A household-appliance brand that sells through discount chains needs a round robot vacuum cleaner that also wipes floors. Its customers live in flats with hard floors, short-pile rugs, pets and low sofas, and want the floors kept clean while they are out. The chains reopen their prices every year, so the brand won't pay for features that its customers don't notice.

The robot works alone, copes with hair and stops at stairs. It charges on the brand's present dock, which gives 12 V through two sprung contacts 80 mm apart that touch the robot's underside 45 mm behind its front edge. The battery is 7.4 V nominal, like the brand's other floor-care products. The user empties the dust without tools and without turning the robot over. No water may drip while it stands on the dock.

The maker moulds plastics and assembles small appliances. Its presses inject one material at a time, and assembly is by hand with electric screwdrivers.

| Need | Target or limit |
|---|---|
| Yearly volume | 100,000 |
| Cost ex works, without dock | at most €45 |
| Body across, without what sweeps beyond it | at most 360 mm |
| Height | at most 90 mm |
| Mass, empty | at most 2.5 kg |
| Dust | 600 ml (0.3 kg) |
| Water | 200 ml |
| Power in usual cleaning, run time | 15 W, 2 h |
| Suction, mouth blocked | at least 2 kPa |
| Travel speed | at least 0.2 m/s |
| Sweep beyond the body | at least 30 mm |
| Door strip crossed, mop off | 12 mm |
| Push that turns it away from furniture | at most 5 N |
| Standards | IEC 60335-2-2, IEC 62133-2 |

The designer's answer:

**1. What the floor and the user ask of it**

Empty, I aim at 2.0 kg; with dust and water it weighs 2.5 kg, or 25 N. I estimate 7.3 N on each tyre when empty and 8.8 N with a full bin. A wet mop and rolling drag may hold it back with 4 N. The hardest moment is the 12 mm door strip. A 64 mm wheel then turns about an edge 25 mm ahead of its axle, which takes 8.8 N × 25 mm = 0.22 N m a wheel.

**2. No turret, no roller brush**

The body is 320 mm across and 78 mm high. A laser turret even 15 mm tall would make it 93 mm, over the limit, so it steers by gyroscope, wheel counters and infrared sensors. A roller brush would lift more from rugs, but it needs a motor, gears and bearings, and winds up hair. On hard floors a plain mouth of 72 × 10 mm with two side brushes does the work, and the price decides it.

**3. The bin stands over the mouth**

A drawer at the rear would fit, but dirty air would have to travel about 90 mm to it through a duct that hair can block. I put the bin between the wheels, with a chimney straight over the mouth. The user opens the lid and lifts the bin out by its handle. Its front corners are R20 and its rear ones R5, and its well matches them, so it enters one way only.

The bin's outlet meets the intake duct's foam on a face that leans 8°. The foam is squeezed by 0.75 mm, and 6 mm of lift opens 6 × sin 8° = 0.83 mm, so the seal doesn't rub all the way out. The lid presses the bin onto the mouth's gasket.

Behind the filters, air passes through a flat duct over a bought 67 mm blower. It leaves by five slots with about 460 mm² between them.

**4. Wheels that follow the floor**

Fixed wheels would lose grip when the nose rides up. Each wheel therefore hangs on a 50 mm arm that drops 26°, or 21 mm.

A motor beside the wheel's axle would ride up and down with it, and so would its leads. I lay a brushed motor on the arm's pivot instead, where its mass and leads hardly move, and use three spur stages: 5 × 4 × 3.17 = 63:1.

- Stalled, the motor's 12 mN m gives 12 × 63 × 0.73 = 0.55 N m at the wheel, against the 0.22 N m of the door strip.
- At its rating of 0.12 N m each tyre pulls 0.12 / 0.032 = 3.75 N, so the pair has 7.5 N against 4 N of drag.
- At stall the last mesh carries 0.55 / 0.0152 = 36 N. With a form factor of 0.3 that is 36 / (5 × 0.8 × 0.3) = 30 MPa in the acetal teeth.
- The axle runs in a sintered bush of 6 × 10 × 10 mm.

The wheel spring pulls 8.4 N at 24 mm above the pivot, so it presses the tyre down with 8.4 × 24 / 50 = 4 N. It can't be much stronger. The tyre's own forward pull also swings the arm down, and the robot would start to lift on its springs. As sized, I estimate that the arm stays on its upper stop up to about 3.9 N of pull. That is too little over the rating of 3.75 N to rely on, so it has to be measured, and the spring made softer if the robot lifts early.

**5. A nose that climbs**

The bumper's strip is 15 mm above the floor and its screws are sunk. Behind it the chassis ramps down to 10 mm, and the cheeks and a fin of the caster's fork carry the ramp on to a 21 mm roller. The caster pulls out, so that hair can be cleaned off.

**6. Corners and furniture**

Each side brush has its own motor, as the battery and caster fill the space between them. Two stages give 6 × 5.2 = 31:1, or 160 rpm. The same steel pinion fits all four motors.

The bumper covers 174° and moves 3 mm. Two springs, each 0.45 mm wire with 12 coils, have 0.175 N/mm and 6 mm of preload. A light beam at each side is cut after 1.7 mm, so a straight push needs 2 × 0.175 × 7.7 = 2.7 N. Its ends are free to go aside, so a glancing hit trips the near beam first.

**7. Water that stays in when it stops**

Open wicks fed by gravity would go on dripping on the dock. The tank is sealed, and a small air pump presses water through two wicks. A duckbill valve closes the air port. The tank's plate slopes, so that it squeezes the pad by 0.1 mm at the front and 0.6 mm at the tail.

**8. Power and leads**

Four 18650 cells give 7.4 V × 4.4 Ah = 32.6 Wh. The main board lies above them with sockets along its edges. With every motor stalled the current is 6.2 A, or 6.2 × 8.4 / 7.4 = 7.0 A on a full battery. A 7 A slow fuse carries that, and a 10 A switch serves. Wheel leads have slack for the swing; fan, pump and switch leads lie in forks beside the bin well.

**Making**

- Chassis, shell, lid, bumper, bin, ducts and tank: moulded ABS. Walls are mostly 1.6 to 2 mm, with draft along the pull.
- Gear cases and covers: moulded PA6-GF30, for stiff gear centres. One cover fits both arms.
- Gears, caster fork and roller: moulded acetal. Pinions: metal injection moulded steel.
- Tyres and brush hubs: the presses take one material at a time, so TPE is moulded onto a finished hub and TPU round bristle tufts laid in the mould. The red windows are separate and bonded.
- Axles, caster stem and pin: headed steel. Contacts and mouth strip: stamped.
- Gaskets, flap, foams and pad: die-cut sheet.
- Bought: motors, blower, pump, battery, switches, light-beam sensors, HEPA element, bushes, pins and screws.

**Assembly and service**

1. Build the arms, brush drives, caster, bin and tank on the bench.
2. Fit contacts, stair sensors, main switch and mouth to the chassis.
3. From above, add brush drives, arms, housings, springs, fan, ducts, pump and boards.
4. Close the shell with six screws from below; drop in the bin and pin the lid.
5. Slide on the bumper and screw its strip.
6. From below, fit battery, hatch, caster, brushes and tank.

The battery comes out through its own hatch, and each brush by one screw.

**Check against the brief**

- Volume: moulded, stamped and headed parts suit 100,000 a year.
- Cost: not costed; parts and assembly time must be priced against the €45 before release. Brushed motors, the plain mouth, the shared pinion and the shared gear cover serve it.
- Across: met, 320 mm of 360 mm. Height: met, 79.2 mm over the finger lip, of 90 mm.
- Mass: met on the estimate of 2.0 kg, against 2.5 kg.
- Dust: about 600 ml to the brim (141 × 81 × 53 mm, less chimney and corners, plus pockets beside the filters). The flap needs room to swing, so the useful fill is smaller: missed in use. Bin, chimney and body must grow taller, at 11 ml a millimetre. The 10.8 mm left under the height limit gives at most 119 ml, so this is enough only if the present bin takes about 480 ml in use; that has to be tried with dust first.
- Water: met. 16,200 mm² × 13.3 mm is 215 ml, and ribs and draft leave about 213 ml. A tank 1 mm lower would hold only 197 ml, and a weld only 0.2 mm deeper costs 3 ml.
- Power: I estimate 14.7 W dry and 15.4 W while the pump runs, which would just miss the limit if it ran all the time. The software therefore runs it in bursts, a fifth of the time, as it has only about 213 ml to press out in 2 h: 14.7 + 0.7 / 5 = 14.8 W on average, too close to the limit to count as met before it is tested. Run time: 32.6 / 14.8 = 2.2 h if a new battery gives its full charge; to be tested.
- Suction: the blower gives 2.5 kPa at 22,000 rpm with its inlet shut, but only 2.5 × (18 / 22)² = 1.7 kPa at its rated 18,000 rpm. Its driver must let it speed up when the mouth is blocked; at the mouth, to be tested, also on a low battery.
- Speed: about 0.25 m/s at 7.4 V against 4 N of drag, but only 0.20 m/s at 6 V, with nothing in hand. The wheel motors need a slightly faster winding; to be tested on a low battery.
- Sweep: met, about 130 + 66 − 160 = 36 mm against 30 mm.
- Door strip: missed. Torque is enough, but at 12 mm the tyre needs a grip of 1.25, and a run-up at 0.25 m/s lifts it only 3 mm. The underside is 10 mm above the floor, the mouth's screw heads 6.1 mm and the brush hubs 5 mm, so they will drag over the strip. The tyres need deeper tread blocks that hook over its edge, the mouth needs ramps, and the hubs need a cone all round, as bristles sweep the floor ahead of them; all have to be tried on a 12 mm strip, and the tread may be noisier.
- Bumper: 2.7 N straight on, before friction; glancing hits to be tested.
- Stairs: to be tested. The nose sensor looks down only 30 mm ahead of the caster's roller, or 0.1 s at full speed; the side ones look down 80 mm ahead of the axles. Nothing looks down at the rear, so the software lets it reverse only over floor it has just crossed.
- Hair and dripping: to be tested.
- Rugs: not shown. Pick-up from short pile has to be tried, and if the plain mouth leaves too much, it needs a brush.
- Dock and battery voltage: met; contacts 80 mm apart, 45 mm behind the front edge, and 7.4 V; a charger chip takes the dock's 12 V.
- Emptying: met, from above and without tools.
- Standards: to be tested.

The model below doesn't yet have the taller bin, chimney and body, nor the new tread, hubs and mouth ramps, nor the faster wheel motors. They must be settled before its moulds are released.

design.py (build123d, millimetres) builds the pieces and their assembly, and ends with product, the parts list, where each made piece names the folder of its shop programs. Its other words: bodies: what moves as one, the first standing still; joins: how the copies of a body hold; joints: a tree, each at 0 in the pose drawn; stops: copies that meet at the end of a range; couples: gears, screws, belts and cables; rolls: how it runs on the floor; springs: their two ends; cables: drawn only; order: each copy with the way it comes from, and how far; show: about six seconds of the product at work; along: threaded on before the wire is fixed; bends: pressed aside as the other moves; limbs: a latch, tab or flap that bends as part of its piece; yearly: how many are made in a year; spec: the ratings, loads, sizes and flows of such a product; drives: what moves each axis; tools: tool points with their payload. Part 1 of 3:

FILE: design.py
"""Slim round robot vacuum and mop. The nose points to -y; the robot's left is +x."""
import math

from build123d import *


# Body
BODY_R, HEIGHT = 160, 78
WALL, DRAFT, RIB_DRAFT = 2, 1, 0.6
SHUT_OFF = 3  # lean of the edges along which the halves of a mould shut on each other
FLOOR_Z, LEDGE_Z, JOINT_Z = 10, 17.3, 28  # underside, ledge over the bumper strip, joint of chassis and shell
INSIDE_Z = FLOOR_Z + WALL
ROOT_Z = FLOOR_Z + 1  # ribs and bosses start inside the floor
FRONT_RAMP, REAR_RAMP = (135, 143), (146, 156.8)
REAR_R, NOSE_R = 157, 153
DECK_Z, BEAD_Z, RIM_Z = 70, 71.6, 77
CEILING_Z = DECK_Z - WALL
CHEEK_ARC = 8.5  # degrees of inner wall behind each end of the bumper
TOWERS = [(64, -118), (147, 8), (88, 118)]  # case screws on both sides
TOWER_Z = 58
FRONT_WALL_ARC = (6, 38)  # degrees from the nose
LOCATORS = (12, 60, 120, 168)  # ribs that centre the shell
SMALL_PILOT, SMALL_CLEAR, SMALL_BOSS = 1.7, 2.4, 5  # ST2.2 thread-forming screws
LARGE_PILOT, LARGE_CLEAR, LARGE_BOSS = 2.3, 3.2, 6  # ST2.9
GROMMET, GROMMET_SLEEVE = (9, 6, 4, 1.5), 4.4  # flange, waist, bore and each thickness; what it is stretched over

# Top
DISC_R, DISC_T, SKIRT_Z = 145, 2.2, 74.3
UNDER_Z = HEIGHT - DISC_T
SEAM_Y = -60.3
HINGE_Y, HINGE_R, HINGE_X, EYE_W = -55, 5, 101, 5  # the lid's front edge is rounded about its hinge
HINGE_Z = HEIGHT - HINGE_R
LID_OPEN = 93.3
TROUGH = (136, -61, -52, 67.5)  # half length, front, rear and floor of the hinge's trough
LIP_W, LIP_L, LIP_RISE = 25, 23, 1.2  # finger lip
CATCH_Y, CATCH_Z, MAGNET_D = 115, 73.6, 8  # magnet catch
LID_RESTS, BIN_PADS = [(112, 55)], [(62, -28)]
KEY_Y, KEY_L, KEY_W, KEY_PITCH, KEY_TRAVEL, KEY_PLAY = -115, 40, 15, 24, 0.25, 0.4
KEY_FLANGE_Z = UNDER_Z - KEY_PLAY - 1.2  # play under the panel, so that no key is held down
PANEL_SCREWS = [(105, -76), (48, -122)]
PCB_T, BOARD_CORNER, PEG_HOLE = 1.6, 2, 2
PANEL_BOARD, PANEL_BOARD_Z, PANEL_BOARD_HOLE_X = (34, 46), 64.9, 13
PANEL_WINDOW = [(-18, -138.6, 2), (18, -138.6), (32, -131, 3), (32, -90, 3), (-18, -90, 3)]  # opening in the deck

# Bumper
BUMPER_ARC, BUMPER_Z, CREASE_Z, BUMPER_TRAVEL = 87, 16, 68, 3
WINDOW_ANGLES, WINDOW_Z, WINDOW_L, WINDOW_H, WINDOW_BEVEL = (0, 66, -66), 51.5, 78, 17, 2
LIP_R, LENS_R, LENS_BACK_R = 148.3, 157.9, 155.6
STRIP_Z, STRIP_R = 15, (150.5, 157.4)
STRIP_SCREW_R, STRIP_ANGLES, STRIP_BOSS_Z = 154.6, (16, 47, 79), 24
STOP_PEG, GUIDE_PEG, PEG_D = (146.3, -16), (12.4, -149.5), 3  # on the strip: the springs draw the first against the chassis, the second runs in a slot at the nose
SIDE_TRAVEL, END_TRAVEL = 2.3, 4  # in a glancing hit the bumper swings about its far stop peg: both ends go aside and the near one back
PUSH_Z, SPRING_X, SPRING_SEAT_Y, SPRING_L, SPRING_D = 33, 27, -134, 18, 6  # return springs
PULL_WIRE, PUSH_WIRE = 0.7, 0.45
GATE_PITCH, GATE_FOOT, GATE_JAW, GATE_SLOT, GATE_BEAM, GATE_REACH = 9.5, 2, 2.3, 5, 10, 12
BUMP_X, BUMP_Y, BUMP_Z = 47, -130, 30  # seats of the bumper's interrupters
FLAG_W, FLAG_GAP = 5, 1.7  # travel that cuts the beam; in a glancing hit the near flag goes 2.6 and the far one 1.3

# Wheels, gearing and suspension
WHEEL_X, WHEEL_D, WHEEL_W, TYRE_T, TREAD_BLOCKS, TREAD_DEPTH = 108, 64, 16, 3, 22, 1.2
AXLE_Y, AXLE_Z = 2, WHEEL_D / 2
ARM_L, PIVOT_Z, DROP = 50, 36, 26
ARM_TILT = math.degrees(math.asin((PIVOT_Z - AXLE_Z) / ARM_L))
PIVOT_Y = AXLE_Y - ARM_L * math.cos(math.radians(ARM_TILT))
WHEEL_STAGES = [(0.5, 10, 50, 0.4), (0.5, 12, 48, 0.3), (0.8, 12, 38, 0.3)]  # module, pinion, wheel, shift
GEAR_PINS, GEAR_PIN_Z = (15, 30), 0.8  # from the motor, along the arm; floor of their holes
SECOND_GEAR_Z, SECOND_GEAR_L, PIN_BOSS, PIN_BOSS_Z = 6.5, 9.3, 3.8, 14.5  # the cover's boss round the second pin reaches into that gear
BACKLASH = 0.12
CASE_X, CASE_JOINT, CASE_W, CASE_WALL = 117.5, 14, 18, 1.7  # inboard face; the others are measured outward from it
CASE_R = (14.2, 18.6)
CASE_SCREWS = [(-10.6, 0), (22.5, 13.6), (22.5, -13.6), (70.4, 0)]
SLEEVE_L, SLEEVE_D, SADDLE_D, TRUNNION_D = 22.5, 27.5, 28.1, 8
MOTOR_D, MOTOR_L, MOTOR_SCREW, MOTOR_BOSS, MOTOR_EDGE = 24.4, 30.8, 8.5, 6.4, 0.8  # 370 can
BUSH_Z, AXLE_END, AXLE_AF, AXLE_D = -4, -12.5, 5, 5.96
SHAFT_D, SHAFT_FLAT, WHEEL_PINION_Z, BRUSH_PINION_Z, PINION_L = 2, 0.5, 2.7, 2.3, 4  # the motors' D shafts; pinions from the motor's face
HUB_FACE = WHEEL_X - WHEEL_W / 2 - CASE_X
HORN_L, HORN_T, HORN_END, EYE_AT = 28, 3, -18.5, (25, 3.5)
HORN_ANGLE = 90 + ARM_TILT + DROP  # upright at full drop
WHEEL_ROOM = [(98, -63), (137, -63), (137, 28), (121, 28), (121, 46), (98, 46)]
WHEEL_OPENING = [(98.4, -41, 2), (116.5, -41, 1), (116.5, -52, 1), (136.6, -52, 2), (136.6, 27.6, 2), (120.6, 27.6, 3.4), (120.6, 45.6, 2), (98.4, 45.6, 2)]
HOUSING_Z, ARCH_R, ARCH_X = 54, 35.5, 120.5
HOUSING_SCREWS, HOUSING_EARS = [(90.5, -25), (144.5, -33), (128.7, 36.5)], (0, 180, 180)
HOOK_X, HOOK_Y, HOOK_Z, PULL_SPRING_D = 130.25, 12, 60, 7
HORN_FLAG = (7, 1.8)  # reach and thickness; it cuts its beam 5 degrees before full drop
DROP_GATE = (109, PIVOT_Y + HORN_T / 2 + 0.7 + GATE_REACH, HOUSING_Z + 4)

# Side brushes
BRUSH_X, BRUSH_Y, BRUSH_POSE = 98, -85, {1: -30, -1: 14}
BRUSH_ARMS, BRUSH_L, BRUSH_HUB_D, BRUSH_Z, BRUSH_DROOP = 3, 67, 20, (5, 12.5), 14
TUFT_ROOT, TUFT_T, SLEEVE_END, ARM_Z = 17, 2, 26, 10.2  # unbent, the tips would reach 7 below the floor
BRUSH_STAGES = [(0.5, 10, 60, 0.4), (0.6, 10, 52, 0.4)]
BRUSH_PIN, BRUSH_MOTOR = 18.6, 36.1  # inboard of the brush
BRUSH_CASE_R, BRUSH_CASE_Z, BRUSH_JOINT_Z, BRUSH_WALL = (18.4, 17), 24, 34, 1.6
BRUSH_EARS, BRUSH_EAR_Z = [(24, 21.5), (24, -21.5), (56.5, 0)], 32
BRUSH_MOTOR_D, BRUSH_MOTOR_L = 32, 19.5  # 500 can
BRUSH_SQUARE, BRUSH_RECESS_Z, BRUSH_DISH_R, IDLER_PIN_Z = 4.9, 13, (11, 26), 22.3

# Caster, contacts and battery, under the body
CASTER_Y, CASTER_WELL_R, CASTER_WELL_Z, CASTER_BOSS_Z = -119, 19, 27, 36
FORK_R, FORK_Z, TRAIL, ROLLER_D, ROLLER_W, STEM_D, ROLLER_PIN, ROLLER_BORE = 17.8, (13, 26), 5, 21, 15, 4, (3, 22), 3.2
SKID_Z, SKID_HEEL = 3, (-6.3, 4.3)  # the fork's cheeks and its front fin carry the nose's ramp on down to the roller
CONTACT_RECESS = (29, 22)
CONTACT, CONTACT_SIZE, CONTACT_T, CONTACT_Z, CONTACT_SCREW, CONTACT_BEND = (40, -115), (17, 13), 0.4, (9.3, 18), 14, 0.6
BATTERY_Y, BATTERY = -72, (69, 37.4, 37.4)  # 2S2P 18650
HATCH, HATCH_T, HATCH_SCREWS = (112, 50), 1.6, (95, 37)
BOX_Z, BOX_WALL = 51, 1.8
PLUG_WELL, PLUG_WELL_Z, BATTERY_PLUG = (34, 45, -72.5, -57.5), 36, (39, -65, 24)  # a loop of lead lets the pack out of its box, to be unplugged in the hand

# Sensors and boards
CLIFF_ANGLES, CLIFF_R, CLIFF, CLIFF_Z = (0, 57, -57), 143.5, (15, 7), (15.5, 22.5)  # hole; lens and flange of each module
EYE_SEATS = {0: (0, -136.5, 180), 1: (112.5, -80, 255), -1: (-112.5, -80, 105)}  # x, y and turn of each infrared board
EYE_BOARD, EYE_Z, EYE_PEG = 20, 46, 6.5
MAIN_BOARD, MAIN_Y, MAIN_Z = (90, 80), -90, 57.5
MAIN_SCREWS, MAIN_RESTS = [(28, -58), (15, -116)], [(28, -88)]
SIDE_SOCKETS = {"air": -56.5, "supply": -70, "wheel": -86.5, "brush": -99.8, "eye": -109, "cliff": -120.7}  # y along both side edges of the main board; the tall supply plugs lie ahead of the trough
FRONT_SOCKETS = {"cliff": -9.5, "charge": 0, "eye": 9.5, "panel": 23.6}  # x along its front edge
PLUG_Z, PANEL_PLUG_Y = MAIN_Z + PCB_T + 2.3, 15
GUIDE_X, GUIDE_Y, GUIDE_Z = 84, (-15, 38), (57, CEILING_Z - 0.5)  # forks for the leads beside the bin well; the deck closes them

# Air path
MOUTH_Y, MOUTH, MOUTH_WALL, COLLAR_Z = -28, (72, 10), 1.5, 13
LIP_Z, MOUTH_FRONT = 0.8, -43  # the lip skims the floor, and its cheeks run forward
BRIGHT_Y, BRIGHT_W, BRIGHT_KNEE, BRIGHT_TIP, BRIGHT_T = -15, 8, 44, (63, -37), 0.8
MOUTH_SCREWS = [(0, BRIGHT_Y), *[(s * x, y) for x, y in ((33, BRIGHT_Y), (55, -27.7)) for s in (1, -1)]]
SPIGOT_Z, SPRUE = FLOOR_Z - 1.3, (0, 20)  # the strip is screwed onto spigots, which set the squeeze of the soft mouth
WELL, WELL_Z, WELL_RIBS = (76.3, -45.1, 57), 14.5, (-18, 38)  # half width, front, rear; the outlet gasket presses the bin against the front
BIN, BIN_Z, BIN_WALL, CHIMNEY_Z = (72.5, -45, 56), (15, 70), 1.6, 46
BIN_CORNERS = (20, 5)  # front and rear: the bin enters its well one way only
FLAP_PEGS, FLAP_T, FLAP_OPEN, LUG_Z, LOOP_W = (-27, 0, 27), 0.5, 70, 60, 17
FILTER_W, FILTER_Z, FILTER_Y = 100, (17, 70), (37.8, 39.8, 42.8, 52.4)  # faces of pre-filter, cotton, element and seal
FILTER_SEAL, FILTER_TAB = (3, 2), (30, 9, 1.6)  # width and thickness; width, reach and thickness
OUTLET_W, OUTLET_Z = 88, (36, 64)
SEAL_TILT, SEAL_T, SEAL_SQUEEZE, SEAL_RIM = 8, 3, 0.75, 1.3  # the rim round the bin's outlet meets its gasket as a wedge, and is clear of it after 6 mm of lift
BIN_OUTLET, BIN_OUTLET_Z = (91, 30.4), 50.3
HANDLE_X, HANDLE_Y, HANDLE_Z, HANDLE_L = 55, 5, 73.5, 42
STEP_Y, STEP_Z = 60, 22  # the floor steps up over the tank
RAISED_Z = STEP_Z + WALL
FAN_Y, FAN_Z, FAN_MOTOR_Z, FAN_R, FAN_INLET = 108, (35, 51), 25, 33.5, 26  # its motor hangs 1 above the floor
FAN_OUTLET = (FAN_Y - 36, FAN_Y - 9)
FAN_LUGS, FAN_LUG_R, FAN_SLEEVE_Z = (30, 120, 200), 42, (33.7, 37.8)
DUCT_Y, DUCT_W, DUCT_WALL, DUCT_EAR, GASKET_T = 61.8, 106, 1.6, (58, 64.5, 33), 3.5
DUCT_POCKET = (62, 9.4, 69.5)  # width and height over the fan, and where that begins
EXHAUST_X, EXHAUST_FOAM_X, EXHAUST_Y, EXHAUST_Z, EXHAUST_SCREWS = 38, 100, (68.5, 103), 55, [(90, 65.5), (70, 106)]
VENT_X, VENT_Y, VENT_L, VENT_H, VENT_Z = 112, 85.7, 28, 3.4, [32 + 4.8 * k for k in range(5)]
ROCKER_ANGLE, ROCKER_Z, ROCKER_R, ROCKER_NICHE = -122, 37, 149, (25, 18)  # in a niche of the chassis on the right flank, below the shell's face
ROCKER_HOLE, ROCKER_TILT, ROCKER_DEPTH, ROCKER_TABS = (19.4, 13), 10, 20, (0, 7)  # 21 x 15 rocker; the cut-out is 0.2 longer in a wall over 1.5

# Mop, tank and pump
PAD_R, PAD_T, PAD_FRONT, PAD_NOTCH, PAD_HEM = 152, 4, -8, (88, 48), 2.5
PAD_SQUEEZE = (0.1, 0.6)  # of the pile, at the plate's front and tail: about 3 N, well behind the axles, so that the tyres keep their grip; drawn into the plate
PLATE_Z, PLATE_TOP, PLATE_R = PAD_T - PAD_SQUEEZE[1], 5.8, 155
TANK_Y, TANK_R, TANK_Z, TANK_WALL = 61, 149, 20.7, 1.6
TANK_CATCHES, CATCH_EDGE = [(84, 14, 0), (-84, 14, 180), (0, 151.4, 90)], 0.7  # x, y and way of each barb; the edge that it holds on
BARB, BARB_BACK, FUNNEL, FUNNEL_H = 1, 55, 2.5, 4  # depth, and degrees from the pull; lead-in of the holes beside the wheels
CATCH_W, BARB_Z = 12.8, RAISED_Z + BARB * math.tan(math.radians(90 - BARB_BACK))  # each catch at its root; the tip of its barb
FILL, AIR_PORT, WICKS, WICK_Z, RELIEF_HOLE = (60, 105), (-64, 124), [(50, 75)], 3, (4.6, 1.5)
TAPE, TAPES = (50, 15, 0.8), [(0, 1.5), (58, 1.5), (-58, 1.5), (110, 58.5), (-110, 58.5), (55, 120), (-55, 120)]  # flush in the plate, along every leading edge
PUMP, PUMP_SEAT_Z, PUMP_FEET, NIPPLE_Z = (-74, 82), 30, 14, (17.2, 29)


def both(points):
    """The points and their mirror images across the centre line."""
    return [(s * x, y) for x, y in points for s in (1, -1)]


def polar(r, angle):
    return r * math.cos(math.radians(angle)), r * math.sin(math.radians(angle))


def lean(height, draft=DRAFT):
    return height * math.tan(math.radians(draft))


def outline(*corners):
    """A polygon; a third number rounds that corner."""
    with BuildSketch() as shape:
        Polygon(*[c[:2] for c in corners], align=None)
        for x, y, r in [c for c in corners if len(c) == 3]:
            fillet(shape.vertices().sort_by_distance((x, y, 0))[0], r)
    return shape.sketch


def oblong(x0, x1, y0, y1, r=0):
    with BuildSketch() as shape:
        with Locations(((x0 + x1) / 2, (y0 + y1) / 2)):
            RectangleRounded(x1 - x0, y1 - y0, r) if r else Rectangle(x1 - x0, y1 - y0)
    return shape.sketch


def centred(w, h, r=0):
    return oblong(-w / 2, w / 2, -h / 2, h / 2, r)


def disc(d):
    with BuildSketch() as shape:
        Circle(d / 2)
    return shape.sketch


def pill(length, width, turn=0):
    with BuildSketch() as shape:
        SlotOverall(length, width, rotation=turn)
    return shape.sketch


def lobes(r0, r1, length):
    """Two circles on the x axis and their tangents."""
    slant = 90 + math.degrees(math.asin((r1 - r0) / length))
    (x0, y0), (x1, y1) = polar(r0, slant), polar(r1, slant)
    with BuildSketch() as shape:
        with BuildLine():
            ThreePointArc((x0, y0), (-r0, 0), (x0, -y0))
            Line((x0, -y0), (length + x1, -y1))
            ThreePointArc((length + x1, -y1), (length + r1, 0), (length + x1, y1))
            Line((length + x1, y1), (x0, y0))
        make_face()
    return shape.sketch


def segment(r, y0, corner=0):
    """What lies behind y0 of a circle."""
    with BuildSketch() as shape:
        Circle(r)
        split(bisect_by=Plane.XZ.offset(-y0), keep=Keep.BOTTOM)
        if corner:
            fillet(shape.vertices().group_by(Axis.Y)[0], corner)
    return shape.sketch


def prism(sketch, z0, z1, draft=0, mode=Mode.ADD, on=Plane.XY, r=0):
    """The sketch at z0, extruded to z1 and narrowing by the draft on its way; r rounds its edges at z1."""
    solid = extrude(sketch, amount=abs(z1 - z0), dir=(0, 0, z1 - z0), mode=Mode.PRIVATE).solid()
    if draft:
        solid = solid.draft(solid.faces().filter_by(Plane.XY, reverse=True), Plane.XY, math.copysign(draft, z1 - z0))
    if r:
        solid = solid.fillet(r, solid.faces().sort_by(Axis.Z, reverse=z1 < z0)[-1].edges())
    add(on.location * Pos(0, 0, z0) * solid, mode=mode)


def post(d, z0, z1, draft=RIB_DRAFT, mode=Mode.ADD, on=Plane.XY):
    """A round boss from z0 to its free end z1, where it is d across."""
    high = abs(z1 - z0)
    solid = Solid.make_cone(d / 2 + lean(high, draft), d / 2, high) if draft else Solid.make_cylinder(d / 2, high)
    add(on.location * Pos(0, 0, z0) * Rot(0 if z1 > z0 else 180, 0, 0) * solid, mode=mode)


def boss(d, floor, z1, r=WALL / 2, draft=RIB_DRAFT):
    """A post with its foot rounded into the floor that it stands on."""
    foot, sunk = d / 2 + lean(abs(z1 - floor), draft), floor - math.copysign(0.5, z1 - floor)
    turned([(0, sunk), (foot + 1.2 * r, sunk), (foot + 1.2 * r, floor), (foot, floor, r), (d / 2, z1), (0, z1)])


def bore(d, z0, z1, draft=0, on=Plane.XY):
    """A hole from its mouth z0 to its floor z1, where it is d across."""
    post(d, z0, z1, draft, Mode.SUBTRACT, on)


def seat(d, z0, z1, draft=0):
    """A hole with a lead-in at its mouth z0; with draft, it is d across 4 below the mouth."""
    way = math.copysign(1, z1 - z0)
    turned([(0, z0), (d / 2 + 0.3, z0), (d / 2 + lean(3.7, draft), z0 + 0.3 * way), (d / 2 + lean(4 - abs(z1 - z0), draft), z1), (0, z1)], mode=Mode.SUBTRACT)


def pilot(d, z0, z1):
    """The cored hole of a thread-forming screw."""
    seat(d, z0, z1, RIB_DRAFT if abs(z1 - z0) > 7 else 0)


def turned(profile, start=0, arc=360, mode=Mode.ADD):
    """A profile of (radius, z) revolved about z."""
    add(Rot(0, 0, start) * revolve(Plane.XZ * outline(*profile), Axis.Z, arc, mode=Mode.PRIVATE), mode=mode)


def inside_corners(builder, *levels):
    """The sharp inside corners of a part; with levels, those that lie flat at these heights."""
    part, sides = builder.part, {}
    for face in part.faces():
        for edge in face.edges():
            if not levels or any(all(abs((edge @ t).Z - z) < 0.01 for t in (0.2, 0.5)) for z in levels):
                sides.setdefault(edge, []).append(face)
    turns = {edge: faces[0].normal_at(edge @ 0.5) - faces[1].normal_at(edge @ 0.5) for edge, faces in sides.items() if len(faces) == 2}
    return ShapeList(edge for edge, turn in turns.items() if turn.length > 0.5 and part.is_inside(edge @ 0.5 + 0.02 * turn))


def rooted(feature, floor, r):
    """Stands a wall, rib or boss on the floor at that height, with its foot rounded."""
    box = feature.bounding_box()
    with BuildPart() as footed:
        add(feature)
        prism(oblong(box.min.X - 2 * r, box.max.X + 2 * r, box.min.Y - 2 * r, box.max.Y + 2 * r), box.min.Z, floor)
        fillet(inside_corners(footed, floor), r)
    add(footed.part)


def spring_arm(profile, width, z0, z1, draft=RIB_DRAFT):
    """The arm of a catch: its side view, on a strip that narrows by the draft from z0 to z1."""
    with BuildPart() as arm:
        prism(outline(*profile), -width, width, on=Plane.XZ)
        prism(centred(width, width), z0, z1, draft, Mode.INTERSECT)
    return arm.part


def facing(angle, z=0):
    """An upright plane through the centre that looks outward, so many degrees left of the nose."""
    return Plane((0, 0, z), x_dir=(*polar(1, angle), 0), z_dir=(*polar(1, angle - 90), 0))


ALONG_Y = Plane((0, 0, 0), x_dir=(-1, 0, 0), z_dir=(0, 1, 0))
ROCKER_PLANE = facing(ROCKER_ANGLE, ROCKER_Z)
OUTLET_H, OUTLET_MID = OUTLET_Z[1] - OUTLET_Z[0], sum(OUTLET_Z) / 2
SEAL_PLANE = Plane((0, DUCT_Y, OUTLET_MID), x_dir=(-1, 0, 0), z_dir=(0, *polar(1, -SEAL_TILT)))  # the intake duct's face


def teeth(module, count, shift, phase):
    """An involute spur gear of 20 degrees, with the middle of a tooth at the angle phase."""
    pressure, pitch = math.radians(20), module * count / 2
    base, root, tip = pitch * math.cos(pressure), pitch + module * (shift - 1.25), pitch + module * (shift + 1)
    thick = module * (math.pi / 2 + 2 * shift * math.tan(pressure)) - BACKLASH / 2
    foot = max(base, root)
    flank = []
    for r in (foot, (2 * foot + tip) / 3, tip):
        roll = math.acos(base / r)
        flank.append((r, math.degrees(thick / 2 / pitch + math.tan(pressure) - pressure - math.tan(roll) + roll)))
    edges = []
    for k in range(count):
        mid = phase + 360 * k / count
        up, down = [polar(r, mid - a) for r, a in flank], [polar(r, mid + a) for r, a in flank[::-1]]
        before, after = polar(root, mid - flank[0][1]), polar(root, mid + flank[0][1])
        edges += [Edge.make_three_point_arc(*up), Edge.make_line(up[-1], down[0]), Edge.make_three_point_arc(*down),
                  Edge.make_line(after, polar(root, mid + 360 / count - flank[0][1]))]
        if foot > root:
            edges += [Edge.make_line(before, up[0]), Edge.make_line(down[-1], after)]
    return Face(Wire(edges))


def pinion_teeth(stage, toward=0):
    return teeth(stage[0], stage[1], stage[3], toward)


def wheel_teeth(stage, toward=180):
    return teeth(stage[0], stage[2], -stage[3], toward + 180 / stage[2])


def other_hand(part, about=Plane.YZ):
    with BuildPart() as piece:
        add(mirror(part, about, mode=Mode.PRIVATE))
    return piece.part


# ---------------------------------------------------------------- chassis and shells
def wheel_room(grow=0, side=1):
    """The plan of a wheel's box, grown outward."""
    ways = [(-1, -1), (1, -1), (1, 1), (1, 1), (1, 1), (-1, 1)]
    radii = [1.4 + grow, 1.4 + grow, 2 + grow, 3 - grow, 2 + grow, 2 + grow]
    return outline(*[(side * (x + u * grow), y + v * grow, r) for (x, y), (u, v), r in zip(WHEEL_ROOM, ways, radii)])


def saddles(s):
    """The bearing seats of a swing arm."""
    on = Plane.YZ.shift_origin((0, PIVOT_Y, PIVOT_Z))
    bore(SADDLE_D, s * (WHEEL_ROOM[0][0] - 4), s * (WHEEL_ROOM[0][0] + 1), on=on)
    bore(TRUNNION_D + 0.3, s * (WHEEL_ROOM[1][0] - 1), s * (WHEEL_ROOM[1][0] + 4), on=on)


def eye_seat(z0):
    """Boss and peg under an infrared board."""
    post(SMALL_BOSS, z0, EYE_Z)
    prism(oblong(1, EYE_PEG + 2, -1.2, 1.2), z0, EYE_Z, RIB_DRAFT)
    with Locations((EYE_PEG, 0)):
        post(1.8, EYE_Z, EYE_Z + PCB_T + 0.6, 0)
    pilot(SMALL_PILOT, EYE_Z, max(z0 + 1.5, EYE_Z - 15))


def gate_seat(z, s=1):
    """The peg and the screw hole of a photo interrupter."""
    with Locations((-s * GATE_PITCH / 2, 0)):
        post(2.25, z, z + GATE_FOOT + 0.5, 0)
    with Locations((s * GATE_PITCH / 2, 0)):
        pilot(SMALL_PILOT, z, z - 5.2)


def eye_place(k):
    x, y, turn = EYE_SEATS[k]
    return Pos(x, y) * Rot(0, 0, turn)


def brush_place(side):
    """Origin on the brush's axis, x toward its motor."""
    return Pos(side * BRUSH_X, BRUSH_Y) * Rot(0, 0, 90 + 90 * side)


def cliff_place(angle):
    return Rot(0, 0, angle) * Pos(0, -CLIFF_R)


def catch_place(x, y, turn):
    return Pos(x, y) * Rot(0, 0, turn)


def catch_hole(grow=0, r=0):
    """The way of a tank catch at the floor; it narrows to the edge that the barb holds on."""
    wider = grow + lean(RAISED_Z - FLOOR_Z)
    return oblong(-2.4 - wider, CATCH_EDGE + wider, -5.95 - wider, 5.95 + wider, r)


def catch_funnel(grow, z0, mode=Mode.ADD):
    """The lead-in of that way, grown by a wall."""
    slope = FUNNEL / FUNNEL_H
    prism(catch_hole(grow + FUNNEL - slope * (z0 - FLOOR_Z)), z0, FLOOR_Z + FUNNEL_H + 0.3, math.degrees(math.atan(slope)), mode)


def brush_dish(grow=0, mode=Mode.ADD):
    """The dish over a side brush, grown inward."""
    (flat, rim), foot = BRUSH_DISH_R, FLOOR_Z + grow / 2
    turned([(0, foot - 0.1), (rim + grow / 2, foot - 0.1), (rim + grow / 4, FLOOR_Z + grow), (flat + grow / 4, BRUSH_RECESS_Z + grow), (0, BRUSH_RECESS_Z + grow)], mode=mode)


def rocker_niche(grow=0):
    """The plan of the main switch's niche."""
    return oblong(-ROCKER_NICHE[0] / 2 - grow, ROCKER_NICHE[0] / 2 + grow, -2 * BODY_R, grow - ROCKER_R).rotate(Axis.Z, ROCKER_ANGLE)


def rocker_seat(mouth, mode=Mode.ADD):
    """The niche's hollow from so far out, and the cut-out in its back."""
    prism(centred(*[v + 2 * lean(mouth - ROCKER_R) for v in ROCKER_NICHE]), mouth, ROCKER_R, DRAFT, mode, ROCKER_PLANE)
    prism(centred(*ROCKER_HOLE), ROCKER_R - 2 * WALL, ROCKER_R, mode=mode, on=ROCKER_PLANE)


def rounded_ends(half, front, rear, grow):
    """The plan of the bin or its well."""
    x, y0, y1, (r0, r1) = half + grow, front - grow, rear + grow, [r + grow for r in BIN_CORNERS]
    return outline((-x, y0, r0), (x, y0, r0), (x, y1, r1), (-x, y1, r1))


def well_outline(grow=0):
    half, front, rear = WELL
    return rounded_ends(half - 1, front + 1, rear - 1, grow + 1)


def plug_well(grow=0):
    x0, x1, y0, y1 = PLUG_WELL
    return oblong(x0, x1 + grow, y0 - grow, y1 + grow, 2 + grow)


BRUSH_SCREWS = [(BRUSH_X - along, BRUSH_Y + across) for along, across in BRUSH_EARS]
FAN_SCREWS = [(x, FAN_Y + y) for x, y in (polar(FAN_LUG_R, a) for a in FAN_LUGS)]
PUMP_SCREWS = [(PUMP[0] + s * PUMP_FEET, PUMP[1]) for s in (1, -1)]
STRIP_SCREWS = both([polar(STRIP_SCREW_R, a - 90) for a in STRIP_ANGLES])
BATTERY_BOX = (BATTERY[0] + 2, BATTERY[1] + 2)
HATCH_HOLES = both([(HATCH_SCREWS[0] / 2, BATTERY_Y + s * HATCH_SCREWS[1] / 2) for s in (1, -1)])
NICHE_TOP = ROCKER_Z + ROCKER_NICHE[1] / 2


def wall_end(mode=Mode.ADD):
    """The slope, right across the body, in which the chassis's rear wall ends behind the bumper."""
    foot = LEDGE_Z + WALL
    prism(outline((-lean(JOINT_Z - foot, SHUT_OFF), foot), (0, foot), (0, JOINT_Z)), -2 * BODY_R, 2 * BODY_R, mode=mode, on=Plane.YZ)


def chassis_side(s):
    """The bosses and pockets that stand on one half of the chassis; s is 1 on the left, -1 on the right."""
    for (x, y), turn in zip(HOUSING_SCREWS, HOUSING_EARS):
        with Locations(Pos(s * x, y) * Rot(0, 0, turn + 90 - 90 * s)):
            post(LARGE_BOSS, ROOT_Z, PIVOT_Z + 1.5)
            prism(oblong(2, 6.5, -1, 1), ROOT_Z, PIVOT_Z - 1, RIB_DRAFT)
            pilot(LARGE_PILOT, PIVOT_Z + 1.5, LEDGE_Z + 3)
    with Locations(*[(s * x, y) for x, y in BRUSH_SCREWS]):
        post(SMALL_BOSS, ROOT_Z, BRUSH_EAR_Z)
        pilot(SMALL_PILOT, BRUSH_EAR_Z, INSIDE_Z + 3)
    with Locations((s * BRUSH_X, BRUSH_Y)):
        brush_dish(WALL)
    with Locations((s * (CONTACT[0] + CONTACT_SCREW), CONTACT[1])):
        post(SMALL_BOSS, ROOT_Z, CONTACT_Z[1])
        pilot(SMALL_PILOT, CONTACT_Z[1], ROOT_Z + 0.4)
    with Locations((s * BUMP_X, BUMP_Y)):  # stand of the bumper's interrupter
        prism(centred(GATE_PITCH, 2), ROOT_Z, BUMP_Z - 1, RIB_DRAFT)
        with GridLocations(GATE_PITCH, 0, 2, 1):
            post(SMALL_BOSS - 0.4, ROOT_Z, BUMP_Z)
        gate_seat(BUMP_Z, s)
    with Locations((s * SPRING_X, SPRING_SEAT_Y)):  # the flared pocket gathers the free end of the return spring
        half, mouth, back = SPRING_D / 2 + 0.1, SPRING_D / 2 + 2.5, -lean(PUSH_Z - ROOT_Z, RIB_DRAFT)
        prism(outline((-mouth - 2, -6), (-mouth, -6), (-half, back), (half, back), (mouth, -6), (mouth + 2, -6), (half + 1.4, 2, 1), (-half - 1.4, 2, 1)), ROOT_Z, PUSH_Z + 4, RIB_DRAFT)
        prism(oblong(-half - 1.8, half + 1.8, -4.5, -2.3), ROOT_Z, PUSH_Z - SPRING_D / 2 - 1, RIB_DRAFT)
    with Locations(*[(s * GUIDE_X, y) for y in GUIDE_Y]):
        prism(centred(10, 2.6), ROOT_Z, GUIDE_Z[1], RIB_DRAFT)
        prism(centred(5.6, 4), GUIDE_Z[1], GUIDE_Z[0], RIB_DRAFT, Mode.SUBTRACT)


def make_chassis():
    (f0, f1), (r0, r1) = FRONT_RAMP, REAR_RAMP
    flange, beyond = LEDGE_Z + WALL, 2 * BODY_R
    front_room = [(0, INSIDE_Z), (f0 - 0.8, INSIDE_Z, 2 * WALL), (f1 - 0.8, flange, WALL), (NOSE_R - WALL, flange, WALL / 2), (NOSE_R - WALL + 0.2, JOINT_Z + 1), (0, JOINT_Z + 1)]
    with BuildPart() as room:
        turned([(0, INSIDE_Z), (r0 - 0.7, INSIDE_Z, 2 * WALL), (r1 - WALL, 20, WALL), (REAR_R - WALL, JOINT_Z + 1), (0, JOINT_Z + 1)], 0.8, 178.4)
        turned(front_room, 90)
        prism(oblong(-beyond, beyond, STEP_Y - WALL - 0.3, beyond), FLOOR_Z, RAISED_Z, 1.5, Mode.SUBTRACT)
        at_step = ShapeList(e for e in room.edges() if e.center().Y > STEP_Y - 2 * WALL and e.center().Z < RAISED_Z + 0.1)
        fillet(at_step - inside_corners(room), WALL / 2)
    with BuildPart() as wheel_rooms:
        add(room.part)
        post(beyond, JOINT_Z, PIVOT_Z, 0)
        with BuildPart(mode=Mode.INTERSECT):
            for s in (1, -1):
                prism(wheel_room(0, s), PIVOT_Z, INSIDE_Z, RIB_DRAFT, r=WALL / 2)
    with BuildPart() as niche:
        prism(rocker_niche(WALL + 0.2), RAISED_Z - 1, NICHE_TOP + WALL, RIB_DRAFT)
        turned([(0, STEP_Z), (REAR_R - 1, STEP_Z), (REAR_R - 1, JOINT_Z), (REAR_R - WALL - 0.3, JOINT_Z), (REAR_R - WALL - 0.6, NICHE_TOP + WALL), (0, NICHE_TOP + WALL)], mode=Mode.INTERSECT)
    with BuildPart() as hatch_seat:
        with Locations((0, BATTERY_Y)):
            prism(centred(HATCH[0] + 4.6, HATCH[1] + 4.6, 6), ROOT_Z, FLOOR_Z + HATCH_T + WALL)
    with BuildPart() as battery_box:  # under the main board
        with Locations((0, BATTERY_Y)):
            prism(centred(BATTERY_BOX[0] + 2 * BOX_WALL, BATTERY_BOX[1] + 2 * BOX_WALL, 3.8), ROOT_Z, BOX_Z + BOX_WALL, RIB_DRAFT, r=1.5 * BOX_WALL)
    with BuildPart() as under_niche:
        prism(rocker_niche(), STEP_Z, JOINT_Z - WALL, RIB_DRAFT)
        post(2 * (REAR_R - WALL - 0.4), STEP_Z, JOINT_Z, mode=Mode.INTERSECT)
    rear_half = [(0, FLOOR_Z), (r1 - 0.2, FLOOR_Z), (REAR_R, JOINT_Z), (0, JOINT_Z)]
    with BuildPart() as ends:
        turned(rear_half, 180, 180)
        wall_end(Mode.INTERSECT)
    with BuildPart() as chassis:
        turned(rear_half, 0, 180)
        add(ends.part)
        turned([(0, FLOOR_Z), (NOSE_R + 0.5, FLOOR_Z), (NOSE_R + 0.5, flange), (0, flange)], 180, 180)
        for start in (180, -CHEEK_ARC):
            turned([(f1, flange), (NOSE_R + 0.1, flange), (NOSE_R, JOINT_Z), (f1, JOINT_Z)], start, CHEEK_ARC)
        add(room.part, mode=Mode.SUBTRACT)
        for start in (-90 - FRONT_WALL_ARC[1], -90 + FRONT_WALL_ARC[0]):  # front wall
            turned([(144, LEDGE_Z), (149, LEDGE_Z), (149, flange), (147.5, flange, WALL / 2), (147.3, JOINT_Z), (145.5, JOINT_Z), (145.3, flange, WALL / 2), (144, flange)],
                   start, FRONT_WALL_ARC[1] - FRONT_WALL_ARC[0])
        for s in (1, -1):  # wheel boxes
            prism(wheel_room(WALL + lean(PIVOT_Z - ROOT_Z, RIB_DRAFT), s), ROOT_Z, PIVOT_Z, RIB_DRAFT)
        (x0, y0), (x1, _), *_, (_, y1) = WHEEL_ROOM
        fillet([e for e in inside_corners(chassis) if x0 - 2 * WALL < abs(e.center().X) < x1 + 2 * WALL and y0 - 2 * WALL < e.center().Y < y1 + 2 * WALL], WALL / 2)
        add(wheel_rooms.part, mode=Mode.SUBTRACT)
        for s in (1, -1):
            chassis_side(s)
        add(niche.part)
        add(under_niche.part, mode=Mode.SUBTRACT)
        rocker_seat(BODY_R, Mode.SUBTRACT)
        with Locations(*both(TOWERS)):
            post(9.4, ROOT_Z, TOWER_Z)
        with Locations(*[cliff_place(a) for a in CLIFF_ANGLES]):
            prism(centred(CLIFF[0] + 4, CLIFF[1] + 3.4, 1.5), ROOT_Z, CLIFF_Z[1], DRAFT)
        with Locations(*[catch_place(*catch) for catch in TANK_CATCHES[:2]]):
            prism(catch_hole(1.7, 1.7), ROOT_Z, RAISED_Z, DRAFT)
            catch_funnel(1.85, ROOT_Z)
        with Locations(*[Rot(0, 0, a) for a in LOCATORS]):
            prism(outline((150.5, LEDGE_Z), (156, LEDGE_Z), (156, JOINT_Z - 1), (154.8, JOINT_Z - 1), (154.7, JOINT_Z + 2), (154, JOINT_Z + 3), (151, JOINT_Z + 3)), -0.7, 0.7, on=Plane.XZ)

        rooted(hatch_seat.part, INSIDE_Z, WALL / 2)
        rooted(battery_box.part, FLOOR_Z + HATCH_T + WALL, BOX_WALL / 2)
        prism(plug_well(BOX_WALL), ROOT_Z, PLUG_WELL_Z, RIB_DRAFT)
        with Locations(*HATCH_HOLES):
            post(11.6, ROOT_Z, FLOOR_Z + 5.6)
            post(SMALL_BOSS, ROOT_Z, FLOOR_Z + 11)
        with Locations(Pos(0, CASTER_Y) * Rot(0, 0, 90)):
            boss(2 * (CASTER_WELL_R + WALL), INSIDE_Z, CASTER_WELL_Z + WALL, draft=DRAFT)
            boss(STEM_D + 4, CASTER_WELL_Z + WALL, CASTER_BOSS_Z)
        with Locations(eye_place(0)):
            eye_seat(CASTER_WELL_Z + 1)
        for (x, y), z in zip(MAIN_SCREWS, (BOX_Z + 1, CASTER_WELL_Z + 1)):
            with Locations(*both([(x, y)])):
                post(SMALL_BOSS - 0.4, z, MAIN_Z)
                pilot(SMALL_PILOT, MAIN_Z, max(z, MAIN_Z - 18))
        with Locations(*both(MAIN_RESTS)):
            post(3, BOX_Z + 1, MAIN_Z)
        with Locations((0, MOUTH_Y)):
            prism(centred(MOUTH[0] + 13, MOUTH[1] + 13, 6), ROOT_Z, COLLAR_Z)
        with Locations(*MOUTH_SCREWS, *both([(60, 45)])):  # the bin stands on these
            post(SMALL_BOSS, ROOT_Z, BIN_Z[0])
        for places, d in ((MOUTH_SCREWS, 4.4), ([SPRUE], 8)):
            with Locations(*places):
                post(d, ROOT_Z, SPIGOT_Z, 0)
        with Locations(*FAN_SCREWS):  # shoulders under the grommets
            post(6.6, RAISED_Z - 1, FAN_SLEEVE_Z[0])
        for places, z, d in ((FAN_SCREWS, FAN_SLEEVE_Z[1], GROMMET_SLEEVE), (PUMP_SCREWS + EXHAUST_SCREWS, PUMP_SEAT_Z, SMALL_BOSS), (both([DUCT_EAR[:2]]), DUCT_EAR[2], SMALL_BOSS)):
            with Locations(*places):
                post(d, RAISED_Z - 1, z)
                pilot(SMALL_PILOT, z, RAISED_Z - 0.4)
        prism(oblong(EXHAUST_X + 0.5, EXHAUST_X + 2.1, FAN_OUTLET[0] - 0.8, FAN_OUTLET[1] + 0.7), RAISED_Z - 1, FAN_Z[0] - 0.3, RIB_DRAFT)  # closes the exhaust duct under the fan's outlet

        turned([(f0, FLOOR_Z), (f1, LEDGE_Z), (BODY_R, LEDGE_Z), (BODY_R, 0), (f0, 0)], 180, 180, Mode.SUBTRACT)  # ramped nose
        turned([(r0, FLOOR_Z), (r1, 19), (BODY_R, 19), (BODY_R, 0), (r0, 0)], 0, 180, Mode.SUBTRACT)
        prism(oblong(-beyond, beyond, STEP_Y - 0.3, beyond), FLOOR_Z, STEP_Z, 1.5, Mode.SUBTRACT, r=WALL / 2)  # room for the tank
        for s in (1, -1):
            prism(outline(*[(s * x, y, r) for x, y, r in WHEEL_OPENING]), 0, flange + 1, mode=Mode.SUBTRACT)
            saddles(s)
        with Locations(*both(TOWERS)):
            bore(6.2, FLOOR_Z, TOWER_Z - WALL, RIB_DRAFT)
            bore(LARGE_CLEAR, TOWER_Z, FLOOR_Z)
        with Locations((0, BATTERY_Y)):
            prism(centred(HATCH[0] + 0.6, HATCH[1] + 0.6, 4.3), FLOOR_Z, FLOOR_Z + HATCH_T, mode=Mode.SUBTRACT)
            prism(centred(*BATTERY_BOX, 2), ROOT_Z, BOX_Z, RIB_DRAFT, Mode.SUBTRACT, r=BOX_WALL / 2)
        prism(plug_well(), ROOT_Z, PLUG_WELL_Z, RIB_DRAFT, Mode.SUBTRACT)
        with Locations(*HATCH_HOLES):
            bore(8.4, FLOOR_Z, FLOOR_Z + 3.6)
            pilot(SMALL_PILOT, FLOOR_Z + 3.6, FLOOR_Z + 9.6)
        with Locations((0, CASTER_Y)):
            prism(disc(2 * (CASTER_WELL_R + lean(CASTER_WELL_Z - FLOOR_Z))), FLOOR_Z, CASTER_WELL_Z, DRAFT, Mode.SUBTRACT, r=WALL / 2)
            post(STEM_D + 3, CASTER_WELL_Z + 0.5, FORK_Z[1], 0)  # thrust face
            for mouth in (FORK_Z[1], CASTER_BOSS_Z):
                seat(STEM_D + 0.3, mouth, CASTER_WELL_Z + WALL)
        with Locations(*both([(BRUSH_X, BRUSH_Y)])):
            brush_dish(mode=Mode.SUBTRACT)
            bore(8, FLOOR_Z, BRUSH_CASE_Z)
        with Locations(*[cliff_place(a) for a in CLIFF_ANGLES]):
            prism(centred(*CLIFF), FLOOR_Z, JOINT_Z + WALL, mode=Mode.SUBTRACT)
        with Locations(*both([CONTACT])):
            prism(centred(*CONTACT_RECESS, 3), FLOOR_Z, FLOOR_Z + 0.4, mode=Mode.SUBTRACT)
            prism(centred(CONTACT_SIZE[0] + 0.4, CONTACT_SIZE[1] + 0.4), FLOOR_Z, INSIDE_Z, mode=Mode.SUBTRACT)
        with Locations((0, MOUTH_Y)):
            prism(centred(MOUTH[0] + 2 * MOUTH_WALL, MOUTH[1] + 2 * MOUTH_WALL, 3.5), FLOOR_Z, COLLAR_Z, mode=Mode.SUBTRACT)
        with Locations(*MOUTH_SCREWS):
            pilot(SMALL_PILOT, SPIGOT_Z, BIN_Z[0])
        for k, (x, y) in enumerate(STRIP_SCREWS):  # the bumper's bosses move in notches; the two nearest the nose stop it
            s, inner, back = math.copysign(1, x), 2.7 + SIDE_TRAVEL, 2.4 + (BUMPER_TRAVEL if k < 2 else END_TRAVEL)
            notch = [(-2.8, -14.5, 1), (-2.8, -3, 1), (-inner, -0.3, 1), (-inner, back, 2), (6.5, back, 2), (6.5, -14.5, 1)]
            prism(outline(*[(x + s * u, y + v, r) for u, v, r in notch]), LEDGE_Z, flange + WALL / 2, mode=Mode.SUBTRACT)
        for peg, aside, ahead in ((STOP_PEG, SIDE_TRAVEL, 0), (GUIDE_PEG, 0.2, 0.4)):
            with Locations(*both([peg])):
                prism(oblong(-PEG_D / 2 - aside, PEG_D / 2 + aside, -PEG_D / 2 - ahead, PEG_D / 2 + END_TRAVEL + 0.4, 1), LEDGE_Z, flange, mode=Mode.SUBTRACT)
        with Locations(*[catch_place(*catch) for catch in TANK_CATCHES]):
            prism(catch_hole(), FLOOR_Z, RAISED_Z, DRAFT, Mode.SUBTRACT)
        with Locations(*[catch_place(*catch) for catch in TANK_CATCHES[:2]]):
            catch_funnel(0, FLOOR_Z, Mode.SUBTRACT)
        with Locations(catch_place(*TANK_CATCHES[2])):
            prism(catch_hole(0.5), STEP_Z, STEP_Z + 1.2, 35, Mode.SUBTRACT)
        with Locations(AIR_PORT):  # nipple between the pump's tube and the tank
            post(GROMMET_SLEEVE, STEP_Z + 1, NIPPLE_Z[0] + 1)
            post(GROMMET_SLEEVE - 1, NIPPLE_Z[0] + 1, NIPPLE_Z[0], 25)
            post(3.6, STEP_Z + 1, NIPPLE_Z[1])
            for end in NIPPLE_Z:
                bore(1.7, end, STEP_Z + 1, RIB_DRAFT)
    return chassis.part


def cheek_ends():
    """Takes away what lies ahead of the leaning ends of the shell's cheeks."""
    slope = outline((0, JOINT_Z), (-lean(HEIGHT - JOINT_Z, SHUT_OFF), HEIGHT), (-2 * BODY_R, HEIGHT), (-2 * BODY_R, JOINT_Z))
    for s in (1, -1):
        prism(slope, 0, s * 3 * BODY_R, mode=Mode.SUBTRACT, on=Plane.YZ.rotated((0, 0, -s * CHEEK_ARC)))


def well_openings(mode=Mode.ADD):
    """In the rear of the bin well: room for the chassis's step, and the window in which the intake duct stands."""
    half, _, rear = WELL
    wide = DUCT_W / 2 + 0.5 + lean(CEILING_Z - RAISED_Z, SHUT_OFF)
    prism(oblong(-half - 3, half + 3, rear - 7.5, rear + 4), WELL_Z, RAISED_Z + 0.5, SHUT_OFF, mode)
    prism(oblong(-wide, wide, rear - 4, rear + 7), RAISED_Z, CEILING_Z, SHUT_OFF, mode)


def rocker_opening(mode=Mode.ADD):
    """In the shell, before the main switch"""
    prism(rocker_niche(lean(NICHE_TOP - JOINT_Z, SHUT_OFF)), JOINT_Z, NICHE_TOP, SHUT_OFF, mode)

def make_upper_shell():
    deck = [(148.3, CEILING_Z), (0, CEILING_Z), (0, DECK_Z), (146.5, DECK_Z, WALL / 2), (146.8, BEAD_Z)]
    half, front, rear = WELL
    reach, near, far, floor = TROUGH
    with BuildPart() as ends:  # close the rear wall against the cheeks
        turned([(150.75, 72), (152.5, 75), (155.4, 74.3), (156, JOINT_Z), (NOSE_R - WALL + 0.2, JOINT_Z)], 0, 180)
        prism(outline((-1, JOINT_Z), (1.7, JOINT_Z), (2.3, RIM_Z), (-1, RIM_Z)), -BODY_R, BODY_R, mode=Mode.INTERSECT, on=Plane.YZ)
    with BuildPart() as bosses:
        with Locations(*both(TOWERS)):
            post(LARGE_BOSS + 0.4, BEAD_Z - 0.6, TOWER_Z)
        bore(2 * 147.5, CEILING_Z + 1, BEAD_Z)
    with BuildPart() as cheeks:
        turned([(NOSE_R - 0.35, 63), (NOSE_R, JOINT_Z), (NOSE_R - WALL + 0.2, JOINT_Z), (150.8, 63)], 180, 180)
        cheek_ends()
    trough = oblong(-reach - WALL, reach + WALL, near - WALL, far + 1.5, 2)
    with BuildPart() as trough_root:  # rounded into the deck
        prism(trough, CEILING_Z + 1, floor - WALL, DRAFT)
        prism(oblong(-BODY_R, BODY_R, near - 2 * WALL, far + 3), CEILING_Z, CEILING_Z + 1)
        fillet(inside_corners(trough_root), WALL / 2)
        post(2 * DISC_R, JOINT_Z, DECK_Z, 0, Mode.INTERSECT)
    with BuildPart() as shell:
        turned([*deck, (150.2, 72.4, 2), (151.6, RIM_Z, 0.6), (154.6, RIM_Z, 0.6), (156.4, 74.4, 1), (REAR_R, JOINT_Z), (REAR_R - WALL, JOINT_Z),
                (154.4, 73.4, WALL / 2), (153, 73.8, 0.8), (151.6, 71), (149, 69.8)], 0, 180)  # rear wall with its rim and dished channel
        turned([*deck, (150.8, BEAD_Z), (NOSE_R - 0.4, 67), (NOSE_R - 0.35, 63), (150.8, 63), (150.7, CEILING_Z, WALL / 2)], 180, 180)
        add([cheeks.part, ends.part, bosses.part])
        prism(well_outline(1.8), DECK_Z, WELL_Z, RIB_DRAFT)  # bin well
        fillet([e for e in inside_corners(shell, CEILING_Z) if abs(e.center().X) < WELL[0] + 2 * WALL and abs(e.center().Y) < WELL[2] + 2 * WALL], WALL / 2)
        prism(trough, CEILING_Z + 1, floor - WALL, DRAFT)
        add(trough_root.part)
        prism(well_outline(), DECK_Z, WELL_Z, RIB_DRAFT, Mode.SUBTRACT)
        with Locations(*both([((half + BIN[0]) / 2 + 0.2, y) for y in WELL_RIBS])):  # centre the bin on its gaskets
            prism(centred(half - BIN[0] + 1, 2.4), WELL_Z, CEILING_Z, RIB_DRAFT)
        well_openings(Mode.SUBTRACT)
        prism(oblong(-BIN_OUTLET[0] / 2 - 3, BIN_OUTLET[0] / 2 + 3, rear - 4, DUCT_Y + 0.8, 1), CEILING_Z, DECK_Z, mode=Mode.SUBTRACT)  # lets the rim of the bin's outlet pass
        prism(oblong(-reach, reach, near, far, 1), BEAD_Z, floor, DRAFT, Mode.SUBTRACT, r=0.8)
        prism(oblong(2 * EYE_W - HINGE_X, HINGE_X - 2 * EYE_W, HINGE_Y - 2.55, HINGE_Y - 0.9), floor, DECK_Z, DRAFT)  # backs the open lid's edge along its length
        for s in (1, -1):  # hinge eyes
            prism(outline((HINGE_Y - 2.4, floor), (HINGE_Y + 2.4, floor), (HINGE_Y + 2.3, HINGE_Z + 2.3, 2.2), (HINGE_Y - 2.3, HINGE_Z + 2.3, 2.2)),
                  s * HINGE_X - EYE_W / 2, s * HINGE_X + EYE_W / 2, on=Plane.YZ)
        bore(2, -HINGE_X - EYE_W, HINGE_X + EYE_W, on=Plane.YZ.shift_origin((0, HINGE_Y, HINGE_Z)))
        with Locations(*both(TOWERS)):
            pilot(LARGE_PILOT, TOWER_Z, CEILING_Z)
        with Locations(*both(PANEL_SCREWS)):
            bore(SMALL_CLEAR, CEILING_Z, DECK_Z)
        with Locations(*both(LID_RESTS)):
            post(3, DECK_Z, UNDER_Z)
        with Locations((0, CATCH_Y)):
            post(MAGNET_D + 2.6, DECK_Z, CATCH_Z, 0)
            bore(MAGNET_D + 0.1, CATCH_Z, CATCH_Z - 2.2)
        prism(outline(*PANEL_WINDOW), CEILING_Z, DECK_Z, mode=Mode.SUBTRACT)
        with Locations(*[(0, VENT_Y, z) for z in VENT_Z]):  # exhaust slots
            prism(pill(VENT_L, VENT_H), VENT_X, BODY_R, mode=Mode.SUBTRACT, on=Plane.YZ)
        rocker_opening(Mode.SUBTRACT)
    return shell.part


DISC = [(0, HEIGHT), (DISC_R - 0.05, HEIGHT, 1), (DISC_R, SKIRT_Z), (DISC_R - 1.6, SKIRT_Z), (DISC_R - 1.7, UNDER_Z), (0, UNDER_Z)]


def make_lid():
    hinge = Plane.YZ.shift_origin((0, HINGE_Y, HINGE_Z))
    with BuildPart() as lip:
        with BuildSketch(ALONG_Y.offset(DISC_R - LIP_L)):
            Polygon((-8, HEIGHT - 0.01), (-7, HEIGHT), (7, HEIGHT), (8, HEIGHT - 0.01), (8, HEIGHT - 1), (-8, HEIGHT - 1), align=None)
        with BuildSketch(ALONG_Y.offset(DISC_R)):
            Polygon((-LIP_W / 2, HEIGHT - 0.01), (-8.5, HEIGHT + LIP_RISE), (8.5, HEIGHT + LIP_RISE), (LIP_W / 2, HEIGHT - 0.01), (LIP_W / 2, HEIGHT - 1), (-LIP_W / 2, HEIGHT - 1), align=None)
        loft(ruled=True)
        Cylinder(DISC_R - 0.3, 4 * HEIGHT, mode=Mode.INTERSECT)
    with BuildPart() as lid:
        turned(DISC, -30, 240)
        prism(oblong(-130, 130, SEAM_Y, 0), UNDER_Z, HEIGHT)
        add(lip.part)
        prism(centred(LIP_W - 4, 8).moved(Pos(0, DISC_R)), SKIRT_Z, UNDER_Z, mode=Mode.SUBTRACT)  # room for a fingertip
        for x in (HINGE_X, -HINGE_X):  # cheeks on both sides of each eye
            for way in (1, -1):
                prism(outline((-2.8, 3.5), (-2.7, -2.7, 2.5), (2.7, -2.7, 2.5), (7, 3.5)), x + way * (EYE_W / 2 + 0.2), x + way * (EYE_W / 2 + 3.2), on=hinge)
        bore(2.2, -HINGE_X - 2 * EYE_W, HINGE_X + 2 * EYE_W, on=hinge)
        with BuildSketch(hinge):  # rounded front edge
            Rectangle(40, 40, align=(Align.MAX, Align.CENTER))
            Circle(HINGE_R, mode=Mode.SUBTRACT)
        extrude(amount=BODY_R, both=True, mode=Mode.SUBTRACT)
        with Locations((0, CATCH_Y)):
            post(MAGNET_D + 2.6, UNDER_Z, CATCH_Z, 0)
            bore(MAGNET_D + 0.1, CATCH_Z, CATCH_Z + 2.2)
        with Locations(*both(BIN_PADS)):  # keep the bin down on its gasket
            prism(centred(8, 1.3), UNDER_Z, BIN_Z[1] + BIN_WALL, RIB_DRAFT)
    return lid.part


def make_front_panel():
    with BuildPart() as panel:
        turned(DISC, 180, 180)
        split(bisect_by=Plane.XZ.offset(-SEAM_Y), keep=Keep.TOP)
        with Locations((0, KEY_Y)):
            prism(pill(KEY_L, KEY_W, 90), UNDER_Z, HEIGHT, mode=Mode.SUBTRACT)
        for places, z in ((PANEL_SCREWS, DECK_Z), ([(PANEL_BOARD_HOLE_X, KEY_Y)], PANEL_BOARD_Z + PCB_T)):
            with Locations(*both(places)):
                post(SMALL_BOSS - 0.4, UNDER_Z, z)
                pilot(SMALL_PILOT, z, UNDER_Z)
        with Locations(*both([(40, -66), (85, -98)])):  # feet on the deck
            prism(centred(14, 1.3), UNDER_Z, DECK_Z, RIB_DRAFT)
    return panel.part


def make_control_cap():
    with BuildPart() as cap:
        prism(pill(KEY_L + 3, KEY_W + 3, 90), KEY_FLANGE_Z, UNDER_Z - KEY_PLAY)
        prism(pill(KEY_L - 0.5, KEY_W - 0.5, 90), KEY_FLANGE_Z, HEIGHT)
        chamfer(cap.edges().group_by(Axis.Z)[-1], 0.3)
        prism(pill(KEY_L - 3.5, KEY_W - 3.5, 90), KEY_FLANGE_Z, HEIGHT - 1.5, mode=Mode.SUBTRACT)
        with GridLocations(0, KEY_PITCH, 1, 2):
            post(2.4, HEIGHT - 1, PANEL_BOARD_Z + PCB_T + 5)
    return cap.part


BUMPER_INSIDE = [(LIP_R, 72.2), (154.6, 71.9, WALL), (157.1, CREASE_Z - 0.5), (BODY_R - 2.3, BUMPER_Z)]


def make_bumper():
    with BuildPart() as bumper:
        turned([(BODY_R, BUMPER_Z, 0.8), (159.4, CREASE_Z), (157.4, 73.6, 1), (154, RIM_Z - 0.6, 0.8), (151.6, RIM_Z - 0.6, 0.5), (150.3, 74, 1), (LIP_R, 73.7), *BUMPER_INSIDE],
               -90 - BUMPER_ARC, 2 * BUMPER_ARC)
        for angle in WINDOW_ANGLES:
            on = facing(angle, WINDOW_Z)
            prism(pill(WINDOW_L - 2 * WINDOW_BEVEL, WINDOW_H - 2 * WINDOW_BEVEL), 150, BODY_R + 1, mode=Mode.SUBTRACT, on=on)
        outside = [e for e in bumper.edges() if abs(e.center().Z - WINDOW_Z) < WINDOW_H / 2 and math.hypot(e.center().X, e.center().Y) > 159 and e.center().Y < -20]
        chamfer(outside, WINDOW_BEVEL)
        with Locations(*[Rot(0, 0, s * a) * Pos(0, -STRIP_SCREW_R) for a in STRIP_ANGLES for s in (1, -1)]):
            prism(outline((-2.4, -4), (2.4, -4), (2.4, 2.4, 2.3), (-2.4, 2.4, 2.3)), STRIP_BOSS_Z, STRIP_Z + WALL, RIB_DRAFT)
            pilot(SMALL_PILOT, STRIP_Z + WALL, STRIP_BOSS_Z)
        for s in (1, -1):  # spring seats
            face, wall = SPRING_SEAT_Y - SPRING_L, -math.sqrt(158.5 ** 2 - SPRING_X ** 2)
            with Locations((s * SPRING_X, 0, PUSH_Z)):
                for rib in (centred(SPRING_D + 0.3, 1.4), centred(1.4, SPRING_D + 0.3)):
                    prism(rib, wall, face, DRAFT, on=ALONG_Y)
                grip = SPRING_D - 2 * PUSH_WIRE - 0.05  # the corners of this cross grip the spring's end coils
                for rib in (centred(grip, 1.2), centred(1.2, grip)):
                    prism(rib, face - 0.5, face + 2.5, RIB_DRAFT, on=ALONG_Y)
                post(SPRING_D - 2.4, wall, face + 5, DRAFT, on=ALONG_Y)
            with Locations((s * BUMP_X, 0, BUMP_Z + GATE_JAW + GATE_SLOT / 2)):  # a level flag reaches into the interrupter's slot
                prism(centred(FLAG_W, 1.6), -math.sqrt(158.5 ** 2 - BUMP_X ** 2), BUMP_Y - GATE_BEAM - FLAG_GAP, DRAFT, on=ALONG_Y)
    return bumper.part


def make_window():
    """Infrared-passing lens; it faces -y with its middle at z = 0."""
    inside = [(157.1 + (BODY_R - 2.3 - 157.1) * (CREASE_Z - 0.5 - WINDOW_Z - z) / (CREASE_Z - 0.5 - BUMPER_Z), z) for z in (-12, 12)]
    with BuildPart() as flange:
        turned([(LENS_BACK_R + 0.2, -12), *inside, (LENS_BACK_R, 12)], -120, 60)
        prism(pill(WINDOW_L + 1, WINDOW_H + 1), 140, BODY_R, mode=Mode.INTERSECT, on=facing(0))
    with BuildPart() as lens:
        turned([(LENS_BACK_R + 1, -12), (LENS_R, -12), (LENS_R, 12), (LENS_BACK_R + 1, 12)], -120, 60)
        prism(pill(WINDOW_L - 2 * WINDOW_BEVEL - 0.4, WINDOW_H - 2 * WINDOW_BEVEL - 0.4), 140, BODY_R, mode=Mode.INTERSECT, on=facing(0))
        add(flange.part)
    return lens.part


def make_bumper_strip():
    (inner, outer), top = STRIP_R, STRIP_Z + WALL
    with BuildPart() as strip:
        turned([(inner, STRIP_Z + 0.5), (inner + 0.5, STRIP_Z), (outer - 0.6, STRIP_Z), (outer, STRIP_Z + 0.6), (outer, top), (inner, top)], -90 - BUMPER_ARC, 2 * BUMPER_ARC)
        for s in (1, -1):
            with Locations((s * STOP_PEG[0], STOP_PEG[1])):
                prism(outline((-s * 1.7, -5, 1.5), (s * 6.2, -7), (s * 6.2, 3), (-s * 1.7, 3, 1.5)), STRIP_Z, top)
        with Locations(*both([GUIDE_PEG])):
            prism(outline((-3, -4), (3, -4), (2, 2, 1.5), (-2, 2, 1.5)), STRIP_Z, top)
        with Locations(*both([STOP_PEG, GUIDE_PEG])):
            post(PEG_D, top, top + 3, 0)
        with Locations(*[Rot(0, 0, s * a) * Pos(0, -STRIP_SCREW_R) for a in STRIP_ANGLES for s in (1, -1)]):
            prism(outline((-2.4, -4), (2.4, -4), (2.4, 2.4, 2.3), (-2.4, 2.4, 2.3)), STRIP_Z, STRIP_Z + 0.8, mode=Mode.SUBTRACT)
            bore(SMALL_CLEAR, STRIP_Z, top)
    return strip.part
